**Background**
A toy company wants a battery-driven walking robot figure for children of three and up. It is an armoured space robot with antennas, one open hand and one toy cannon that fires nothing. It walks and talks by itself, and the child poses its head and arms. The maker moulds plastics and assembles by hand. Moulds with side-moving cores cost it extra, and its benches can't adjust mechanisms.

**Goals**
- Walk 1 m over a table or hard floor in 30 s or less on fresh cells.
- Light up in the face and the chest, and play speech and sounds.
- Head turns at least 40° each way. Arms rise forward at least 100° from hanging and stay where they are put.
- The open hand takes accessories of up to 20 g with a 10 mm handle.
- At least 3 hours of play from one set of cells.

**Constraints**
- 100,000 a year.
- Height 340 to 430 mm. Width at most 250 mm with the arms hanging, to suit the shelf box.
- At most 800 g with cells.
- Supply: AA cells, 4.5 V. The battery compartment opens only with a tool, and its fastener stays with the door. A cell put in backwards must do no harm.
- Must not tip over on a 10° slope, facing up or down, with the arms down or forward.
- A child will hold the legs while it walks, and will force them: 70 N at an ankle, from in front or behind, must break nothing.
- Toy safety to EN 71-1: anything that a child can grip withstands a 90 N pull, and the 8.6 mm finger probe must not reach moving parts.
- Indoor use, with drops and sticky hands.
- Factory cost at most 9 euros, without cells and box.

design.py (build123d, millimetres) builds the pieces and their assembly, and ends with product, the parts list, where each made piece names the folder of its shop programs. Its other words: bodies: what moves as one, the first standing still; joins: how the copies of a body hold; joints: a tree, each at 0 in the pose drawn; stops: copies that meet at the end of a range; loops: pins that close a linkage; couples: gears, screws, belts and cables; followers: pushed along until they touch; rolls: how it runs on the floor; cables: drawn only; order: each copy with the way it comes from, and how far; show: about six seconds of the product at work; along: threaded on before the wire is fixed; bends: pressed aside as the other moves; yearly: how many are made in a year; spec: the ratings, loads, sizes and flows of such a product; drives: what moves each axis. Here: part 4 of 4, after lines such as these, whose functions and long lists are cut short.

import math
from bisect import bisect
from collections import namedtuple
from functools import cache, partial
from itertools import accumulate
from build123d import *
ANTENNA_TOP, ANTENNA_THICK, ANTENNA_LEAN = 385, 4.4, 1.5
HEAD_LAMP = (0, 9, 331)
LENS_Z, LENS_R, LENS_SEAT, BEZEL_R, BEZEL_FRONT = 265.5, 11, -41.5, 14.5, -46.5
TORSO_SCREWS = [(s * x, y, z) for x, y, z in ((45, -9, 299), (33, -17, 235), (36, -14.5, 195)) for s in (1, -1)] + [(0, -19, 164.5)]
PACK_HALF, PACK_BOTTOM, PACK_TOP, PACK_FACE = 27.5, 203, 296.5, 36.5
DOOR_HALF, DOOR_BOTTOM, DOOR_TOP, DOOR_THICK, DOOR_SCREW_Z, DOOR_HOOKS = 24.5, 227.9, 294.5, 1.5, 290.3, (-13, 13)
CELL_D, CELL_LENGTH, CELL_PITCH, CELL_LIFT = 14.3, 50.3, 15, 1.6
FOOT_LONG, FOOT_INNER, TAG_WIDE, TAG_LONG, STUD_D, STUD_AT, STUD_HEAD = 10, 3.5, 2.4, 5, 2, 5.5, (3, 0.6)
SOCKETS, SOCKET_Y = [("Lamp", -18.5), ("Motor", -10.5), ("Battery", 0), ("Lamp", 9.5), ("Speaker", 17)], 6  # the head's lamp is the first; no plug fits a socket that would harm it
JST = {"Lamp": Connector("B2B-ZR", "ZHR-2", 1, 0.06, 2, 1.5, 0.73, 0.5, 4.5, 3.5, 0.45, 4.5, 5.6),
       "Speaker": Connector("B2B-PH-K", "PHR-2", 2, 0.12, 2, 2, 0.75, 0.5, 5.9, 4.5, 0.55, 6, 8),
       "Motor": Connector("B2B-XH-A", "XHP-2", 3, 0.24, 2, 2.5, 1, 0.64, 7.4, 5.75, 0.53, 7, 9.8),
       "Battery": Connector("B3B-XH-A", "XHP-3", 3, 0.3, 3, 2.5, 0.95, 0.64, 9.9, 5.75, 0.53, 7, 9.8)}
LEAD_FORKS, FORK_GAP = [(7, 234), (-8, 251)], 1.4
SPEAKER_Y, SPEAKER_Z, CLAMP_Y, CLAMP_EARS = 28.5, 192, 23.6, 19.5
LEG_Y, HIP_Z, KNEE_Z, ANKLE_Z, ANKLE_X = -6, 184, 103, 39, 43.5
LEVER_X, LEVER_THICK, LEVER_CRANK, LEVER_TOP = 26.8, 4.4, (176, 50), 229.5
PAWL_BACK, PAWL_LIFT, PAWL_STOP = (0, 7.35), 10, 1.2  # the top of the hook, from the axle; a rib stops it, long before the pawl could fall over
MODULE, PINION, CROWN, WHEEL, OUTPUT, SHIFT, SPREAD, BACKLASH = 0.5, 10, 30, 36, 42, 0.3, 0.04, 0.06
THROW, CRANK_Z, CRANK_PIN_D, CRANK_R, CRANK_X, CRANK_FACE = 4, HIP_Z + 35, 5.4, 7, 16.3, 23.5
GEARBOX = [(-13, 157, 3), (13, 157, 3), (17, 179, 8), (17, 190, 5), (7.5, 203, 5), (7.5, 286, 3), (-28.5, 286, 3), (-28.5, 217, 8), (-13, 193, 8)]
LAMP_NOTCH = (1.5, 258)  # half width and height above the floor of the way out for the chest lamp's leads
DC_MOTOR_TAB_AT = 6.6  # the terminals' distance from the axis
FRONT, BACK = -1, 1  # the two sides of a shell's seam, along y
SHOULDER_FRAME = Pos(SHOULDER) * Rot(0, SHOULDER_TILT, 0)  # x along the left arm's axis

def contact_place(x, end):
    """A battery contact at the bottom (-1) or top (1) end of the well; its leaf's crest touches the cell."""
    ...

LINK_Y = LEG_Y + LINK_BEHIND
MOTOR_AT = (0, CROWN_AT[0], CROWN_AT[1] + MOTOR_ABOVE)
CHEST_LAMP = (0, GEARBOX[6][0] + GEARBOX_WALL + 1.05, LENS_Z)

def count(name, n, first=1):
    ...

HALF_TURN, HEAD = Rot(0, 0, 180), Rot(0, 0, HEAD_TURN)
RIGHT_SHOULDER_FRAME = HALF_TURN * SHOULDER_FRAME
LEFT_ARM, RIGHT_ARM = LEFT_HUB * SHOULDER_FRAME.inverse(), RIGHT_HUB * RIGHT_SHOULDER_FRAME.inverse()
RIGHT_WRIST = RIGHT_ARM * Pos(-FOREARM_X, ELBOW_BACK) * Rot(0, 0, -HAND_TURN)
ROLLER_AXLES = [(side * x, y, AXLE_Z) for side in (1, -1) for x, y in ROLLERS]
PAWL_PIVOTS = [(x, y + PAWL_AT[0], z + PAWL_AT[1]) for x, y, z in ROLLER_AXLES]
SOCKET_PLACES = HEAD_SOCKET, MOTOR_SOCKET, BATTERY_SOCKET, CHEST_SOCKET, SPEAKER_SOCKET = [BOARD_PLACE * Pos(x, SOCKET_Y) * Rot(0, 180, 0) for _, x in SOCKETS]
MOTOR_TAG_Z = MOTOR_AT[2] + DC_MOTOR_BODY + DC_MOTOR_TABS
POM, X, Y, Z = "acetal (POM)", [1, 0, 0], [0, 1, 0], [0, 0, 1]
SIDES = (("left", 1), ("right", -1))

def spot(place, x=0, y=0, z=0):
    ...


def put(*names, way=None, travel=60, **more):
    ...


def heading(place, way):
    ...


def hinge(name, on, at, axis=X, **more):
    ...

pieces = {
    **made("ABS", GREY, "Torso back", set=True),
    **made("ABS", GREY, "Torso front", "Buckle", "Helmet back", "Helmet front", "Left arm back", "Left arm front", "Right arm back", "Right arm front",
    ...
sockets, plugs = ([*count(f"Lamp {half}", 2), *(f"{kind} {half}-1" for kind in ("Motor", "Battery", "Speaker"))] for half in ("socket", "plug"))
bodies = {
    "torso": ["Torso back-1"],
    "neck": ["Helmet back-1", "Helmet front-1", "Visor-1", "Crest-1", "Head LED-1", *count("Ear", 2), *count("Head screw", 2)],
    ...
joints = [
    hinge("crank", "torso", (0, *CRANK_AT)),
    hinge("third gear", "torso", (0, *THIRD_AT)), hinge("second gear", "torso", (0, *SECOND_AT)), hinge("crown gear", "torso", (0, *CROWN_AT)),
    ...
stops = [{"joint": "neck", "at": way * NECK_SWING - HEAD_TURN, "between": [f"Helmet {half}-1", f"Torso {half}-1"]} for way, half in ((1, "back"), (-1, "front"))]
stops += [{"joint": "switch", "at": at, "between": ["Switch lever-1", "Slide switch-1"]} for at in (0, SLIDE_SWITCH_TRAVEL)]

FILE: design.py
joins = [
    *[[name, "Torso front-1", "glue"] for name in ("Chest lens-1", "Buckle-1")],
    *[[f"Shoulder cap {kind}-{k}", f"Torso {half}-1", "glue"] for kind in "AB" for k, half in ((1, "front"), (2, "back"))],
    *[[name, "Helmet front-1", "glue"] for name in ("Visor-1", "Crest-1")],
    ["Forearm bar-1", "Left arm front-1", "glue"], ["Hand front-1", "Hand back-1", "glue"],
    ["Head LED-1", "Helmet back-1", "glue"], ["Door insert-1", "Torso back-1", "press"],  # the knurled insert is melted in
    ["Motor pinion-1", "Motor shaft-1", "press"], *[[name, "Crankshaft-1", "press"] for name in ("Clutch hub-1", *count("Crank", 2))],
    *[["Torso back-1", name, "stake"] for name in count("Battery terminal", 2) + count("Battery bridge", 2)],
    *[[name, "Board-1", "solder"] for name in ("Slide switch-1", *sockets)], ["Motor capacitor-1", "Motor-1", "solder"],
    *[[plug, socket, "press"] for plug, socket in zip(plugs, sockets)],  # held by their friction locks, and pulled by hand
]
loops, followers, wheels = [], [], []
# An arm is posed from 20 degrees back to 120 forward. It has no stop that a hand could break: forced further, it clicks on round.
for k, ((side, sign), frame) in enumerate(zip(SIDES, (SHOULDER_FRAME, RIGHT_SHOULDER_FRAME))):
    title, hub = side.title(), f"Shoulder hub-{k + 1}"
    pins = [*count("Ankle pin", 2, 2 * k + 1), *count("Roller axle", 2, 2 * k + 1), *count("Pawl pin", 2, 2 * k + 1)]
    bodies[f"{side} hip"] = [f"Leg lever-{k + 1}", f"{title} leg back-1", f"{title} leg front-1", *count("Leg screw", 3, 3 * k + 1)]
    bodies[f"{side} link"] = [f"Rear link-{k + 1}"]
    bodies[f"{side} ankle"] = [f"{title} sole-1", f"{title} foot-1", f"Toe plate-{k + 1}", *count("Foot screw", 3, 3 * k + 1), *pins]
    joints += [hinge(f"{side} shoulder", "torso", spot(frame), heading(frame, (-sign, 0, 0)), holds_by=[f"Shoulder detent-{k + 1}", hub]),
               hinge(f"{side} hip", "torso", (sign * LEVER_X, LEG_Y, HIP_Z)), hinge(f"{side} link", "torso", (sign * LEVER_X, LINK_Y, HIP_Z)),
               hinge(f"{side} ankle", f"{side} hip", (sign * ANKLE_X, LEG_Y, ANKLE_Z))]
    loops += [{"between": [f"{side} hip", "crank"], "type": "slot", "at": [sign * LEVER_X, LEG_Y, CRANK_Z + sign * THROW], "axis": X, "along": Z},
              {"between": [f"{side} link", f"{side} ankle"], "at": [sign * ANKLE_X, LINK_Y, ANKLE_Z], "axis": X}]
    joins += [[f"Toe plate-{k + 1}", f"{title} foot-1", "glue"], *[[pin, f"{title} sole-1", "press"] for pin in pins]]
    for n, end in enumerate(("rear", "front"), 2 * k + 1):
        roller, pawl = f"{side} {end} roller", f"{side} {end} pawl"
        bodies |= {roller: [f"Ratchet roller-{n}", f"Tyre-{n}"], pawl: [f"Pawl-{n}"]}
        joints += [hinge(roller, f"{side} ankle", ROLLER_AXLES[n - 1]), hinge(pawl, f"{side} ankle", PAWL_PIVOTS[n - 1], range=[-3, PAWL_LIFT])]
        stops.append({"joint": pawl, "at": PAWL_LIFT, "between": [f"Pawl-{n}", f"{title} foot-1"]})
        joins.append([f"Tyre-{n}", f"Ratchet roller-{n}", "press"])
        followers.append({"joint": pawl, "between": [f"Pawl-{n}", f"Ratchet roller-{n}"], "toward": -1})
        wheels.append([roller, f"Tyre-{n}"])

LEFT, RIGHT, AHEAD, BEHIND, ABOVE, BELOW = (1, 0, 0), (-1, 0, 0), (0, -1, 0), (0, 1, 0), (0, 0, 1), (0, 0, -1)


def group(name, *steps):
    return {"group": name, "steps": list(steps)}


def leg_steps(k, side, outward):
    title, two, three = side.title(), 2 * k + 1, 3 * k + 1
    rollers = [group(f"roller {n}", put(f"Ratchet roller-{n}"), put(f"Tyre-{n}", way=RIGHT, travel=15)) for n in (two, two + 1)]
    shells = [put(f"{title} leg {half}-1", path=[[0, 1.4 * way, 0], [0, 0, 27], [0, 60 * way, 0]]) for half, way in (("front", FRONT), ("back", BACK))]
    return [*rollers, group(f"{side} leg", put(f"{title} sole-1"), put(f"@roller {two}", way=ABOVE), put(f"@roller {two + 1}", way=ABOVE), put(*count("Roller axle", 2, two), way=outward),
                            put(*count("Pawl", 2, two), way=ABOVE), put(*count("Pawl pin", 2, two), way=outward), put(f"{title} foot-1", way=ABOVE),
                            put(*count("Foot screw", 3, three), way=BELOW, travel=35), put(f"Toe plate-{k + 1}", way=ABOVE, travel=35),
                            put(f"Leg lever-{k + 1}", f"Rear link-{k + 1}", way=ABOVE, travel=25), put(*count("Ankle pin", 2, two), way=outward),
                            *shells, put(*count("Leg screw", 3, three), way=BEHIND))]


def arm_steps(k, side, arm, frame, end, *trim):
    title, back, front = side.title(), heading(arm, BEHIND), heading(arm, AHEAD)
    return group(f"{side} arm", put(f"{title} arm back-1"), put(f"Shoulder hub-{k}", way=front), put(end, way=front), put(f"{title} arm front-1", way=front),
                 put(*count("Arm screw", 3, 3 * k - 2), way=back), *[put(name, way=front, travel=20) for name in trim], put(f"Shoulder detent-{k}", way=heading(frame, RIGHT), travel=20))


face, nape = heading(HEAD, AHEAD), heading(HEAD, BEHIND)
order = [
    group("motor", put("Motor-1", "Motor shaft-1"), put("Motor pinion-1", way=BELOW, travel=15), put("Motor capacitor-1", way=ABOVE, travel=10)),
    group("clutch", put("Crankshaft-1"), *[put(name, way=LEFT) for name in ("Clutch spring-1", "Output gear-1", "Clutch hub-1")]),
    *leg_steps(0, "left", LEFT), *leg_steps(1, "right", RIGHT),
    group("walker", put("Gearbox right-1"), put(*count("Gear pin", 3), way=LEFT),
          *[put(name, way=LEFT) for name in ("Compound gear-1", "Crown gear-1", "Compound gear-2", "@clutch", "@motor", "Chest LED-1", "Gearbox left-1")],
          put(*count("Gearbox screw", 3), way=LEFT), put("Crank-1", way=LEFT, travel=20), put("Crank-2", way=RIGHT, travel=20), put(*count("Hip rod", 2), way=LEFT, travel=80),
          put("@left leg", way=LEFT), put("@right leg", way=RIGHT), put(*count("Rod clip", 4), way=ABOVE)),
    group("hand", put("Hand back-1"), put("Hand front-1", way=heading(RIGHT_WRIST, AHEAD), travel=30)),
    arm_steps(1, "left", LEFT_ARM, SHOULDER_FRAME, "Muzzle-1", "Forearm bar-1"), arm_steps(2, "right", RIGHT_ARM, RIGHT_SHOULDER_FRAME, "@hand"),
    group("face", put("Helmet front-1"), put("Visor-1", way=nape), put("Crest-1", way=face, travel=40)),
    group("head", put("Helmet back-1"), put("Head LED-1", *count("Ear", 2), way=face), put("@face", way=face), put(*count("Head screw", 2), way=nape),
          put("Neck friction spring-1", way=BELOW, travel=15)),
    group("board", put("Board-1"), put("Slide switch-1", "Switch lever-1", way=BEHIND, travel=15), put(*sockets, way=AHEAD, travel=15)),
    group("chest", put("Torso front-1"), put("Chest lens-1", way=BEHIND, travel=80), put("Buckle-1", "Shoulder cap A-1", "Shoulder cap B-1", way=AHEAD, travel=35)),
    group("door", put("Battery door-1"), put("Screw keeper-1", way=AHEAD, travel=10)),
    put("Torso back-1"), put("Shoulder cap A-2", "Shoulder cap B-2", "Door insert-1", *count("Battery terminal", 2), *count("Battery bridge", 2), way=BEHIND, travel=40),
    put(*[f"Speaker {part}-1" for part in ("basket", "cone", "gasket", "terminals")], way=AHEAD), put("Speaker clamp-1", way=AHEAD), put("@board", way=AHEAD),
    put(*count("Board screw", 2), *count("Speaker screw", 2), way=AHEAD), put("Battery plug-1", "Speaker plug-1", way=AHEAD),
    put("@walker", way=AHEAD, travel=200), put(*count("Walker screw", 2), way=AHEAD), put("@head", way=AHEAD, travel=200), put("Motor plug-1", *count("Lamp plug", 2), way=AHEAD),
    *[put(name, way=AHEAD, travel=200) for name in ("@left arm", "@right arm", "@chest")],  # arms and head lie in a nest, which is clamped shut and turned over for the screws
    put(*count("Torso screw", len(TORSO_SCREWS)), way=BEHIND, travel=70), put(*count("Cell", 3), way=BEHIND, travel=30),
    put("@door", way=(0, 0.26, 0.97), travel=80, turn={"at": [0, PACK_FACE - 0.5, DOOR_BOTTOM], "axis": X, "angle": -15}), put("Door screw-1", way=BEHIND, travel=20),
]


def wire(colour, socket, pole, *way):
    """A lead from a plug's upper (1) or lower (-1) pole along points (body, place, direction); where no body is named, it is the torso."""
    kind = SOCKETS[socket][0]
    start = spot(SOCKET_PLACES[socket], pole * JST[kind].pitch * (JST[kind].poles - 1) / 2, 0, JST[kind].mated)
    through = [[*(body or ["torso"]), list(at), list(direction)] for *body, at, direction in [(start, AHEAD), *way]]
    return {"d": 1 if kind == "Lamp" else 1.2, "finish": f"{colour} plastic", "through": through}


def on_head(at, way):
    return "neck", spot(HEAD, *at), heading(HEAD, way)


# One rail: 4.5 V from three AA cells, through a MOSFET that blocks a reversed pack, a 0.75 A resettable fuse and the slide switch (the stop; drawn on).
# It carries 0.49 A at most in play: motor 0.35 (0.75 stalled), speaker 0.09, lamps and chip 0.05.
# The voice chip flashes both lamps through one transistor, and sounds the speaker through another and 15 ohm (0.28 W at most in the coil).
# It runs the motor through a MOSFET: after 2 s, in walks of 30 s with pauses for speech between them, and it sleeps after 3 minutes.
# A bleed resistor empties the supply capacitors at switch-off, so that off and on again restarts the sleeping chip.
# Each load has a pair of leads (AWG 26, the lamps' 28), soldered to it, to its own plug: head lamp ZH, motor XH-2, battery XH-3, chest lamp ZH, speaker PH.
SPEAKER_TAG, (SPEAKER_FORK, BATTERY_FORK) = (SPEAKER_Y - 3.9, SPEAKER_Z + 8.8), LEAD_FORKS
minus_tag, plus_tag = (spot(contact_place(end * CELL_PITCH, end), -FOOT_LONG, 0, 0.8 - TAG_LONG) for end in (-1, 1))
POLES = (("red", 1), ("black", -1))
cables = [
    *[wire(colour, 0, pole, ((19.5, 0.5, 287.8 + 0.75 * pole), RIGHT), ((12, 2, 289.3 + 0.75 * pole), (-0.9, 0.3, 0.3)), on_head((7 + 0.7 * pole, 5, 297), ABOVE), on_head((7 + 0.7 * pole, 7, 304), ABOVE),
           on_head((7 + 0.7 * pole, 9, 313), (-0.1, 0.2, 1)), on_head((0.8 * pole, 12.6, 324.5), ABOVE), on_head((pole, 12.6, HEAD_LAMP[2] - 0.25), ABOVE)) for colour, pole in POLES],
    wire("red", 1, 1, ((21.5, -4.5, 283), (-0.4, -0.3, 0.87)), ((14, -5, 288), RIGHT), ((6, -2, 287.6), (-0.9, 0.4, 0)), ((1, MOTOR_AT[1] + DC_MOTOR_TAB_AT, MOTOR_TAG_Z - 0.3), RIGHT)),
    wire("black", 1, -1, ((22, -8, 282), (-0.4, -0.5, 0.77)), ((14, -11.5, 288), RIGHT), ((1, MOTOR_AT[1] - DC_MOTOR_TAB_AT, MOTOR_TAG_Z - 0.3), RIGHT)),
    wire("red", 2, 1, ((20.3, -3.5, 271), RIGHT), ((16.9, 2, 272), BEHIND), ((16.6, 9, 273), (-0.1, 0.95, 0.3)), (plus_tag, (-0.3, 0.6, 0.75))),
    wire("black", 2, -1, ((20.3, -3.5, 263), RIGHT), ((16.9, 2, 262), BEHIND), ((11, 11.5, 261), RIGHT), ((-2, 14, 259), (-0.95, 0.1, -0.3)), ((BATTERY_FORK[0], 15.2, BATTERY_FORK[1]), BELOW),
         (minus_tag, (-0.6, 0, -0.8))),
    *[wire(colour, 3, pole, ((21, -20, LAMP_NOTCH[1] + 0.6 * pole), AHEAD), ((12, -33.5, LAMP_NOTCH[1] + 0.6 * pole), RIGHT), ((5, -34.5, LAMP_NOTCH[1] + 0.6 * pole), RIGHT),
           ((0.6 * pole, GEARBOX[6][0], LAMP_NOTCH[1]), BEHIND), ((1.25 * pole, CHEST_LAMP[1] + 3.6, LENS_Z - 0.25), ABOVE)) for colour, pole in POLES],
    *[wire("yellow", 4, pole, ((20.5, -1.8, 248.5 + pole), RIGHT), ((17.2, 4, 247 + pole), BEHIND), ((12, 13.5 + 0.65 * pole, 243), (-0.7, 0.2, -0.7)),
           ((SPEAKER_FORK[0], 14.6 + 0.65 * pole, SPEAKER_FORK[1]), BELOW), ((1.5 * pole, 15, 210), (-0.1, 0.2, -0.97)), ((1.35 * pole, *SPEAKER_TAG), BEHIND)) for pole in (1, -1)],
]

product = {
    "name": "Walking toy robot",
    "yearly": 100000,
    "pieces": pieces,
    "bodies": bodies,
    "joins": joins,
    "joints": joints,
    "stops": stops,
    "loops": loops,
    "couples": [{"follows": "third gear", "drive": "crank", "ratio": -OUTPUT / PINION, "between": ["Compound gear-2", "Output gear-1"]},
                {"follows": "second gear", "drive": "third gear", "ratio": -WHEEL / PINION, "between": ["Compound gear-1", "Compound gear-2"]},
                {"follows": "crown gear", "drive": "second gear", "ratio": -WHEEL / PINION, "between": ["Crown gear-1", "Compound gear-1"]},
                {"follows": "rotor", "drive": "crown gear", "ratio": CROWN / PINION, "between": ["Motor pinion-1", "Crown gear-1"]}],
    "followers": followers,
    "bends": [[f"Shoulder detent-{k}", f"Shoulder hub-{k}"] for k in (1, 2)],
    "rolls": {"along": [0, -1, 0], "wheels": wheels},  # each foot's rollers stand locked while it pushes, and run twice as fast in between
    # With the drag of the sliding gear's teeth and bore, the greased clutch slips at 0.09 to 0.12 (friction 0.1 to 0.2), and run dry at 0.18.
    "drives": [{"joint": "crank", "by": ["Motor-1", "Motor shaft-1"], "rated": 0.08, "peak": 0.12, "speed": 260}],
    "cables": cables,
    "order": order,
    "show": [{"light": True, "seconds": 0.5},
             {"move": {"crank": 720, "roll": 120}, "seconds": 2.8, "steady": True},
             {"move": {"neck": -40, "left shoulder": -70, "right shoulder": 50}, "seconds": 1.2},
             {"move": {"neck": 25, "left shoulder": 15, "right shoulder": -50}, "seconds": 1.2},
             {"move": {"neck": 0, "left shoulder": 0, "right shoulder": 0}, "seconds": 0.7}],
    "spec": {"size": [None, None, ANTENNA_TOP], "grams": 605, "volts": 4.5},  # the mass, with cells, is an estimate; as drawn it is about 690
}
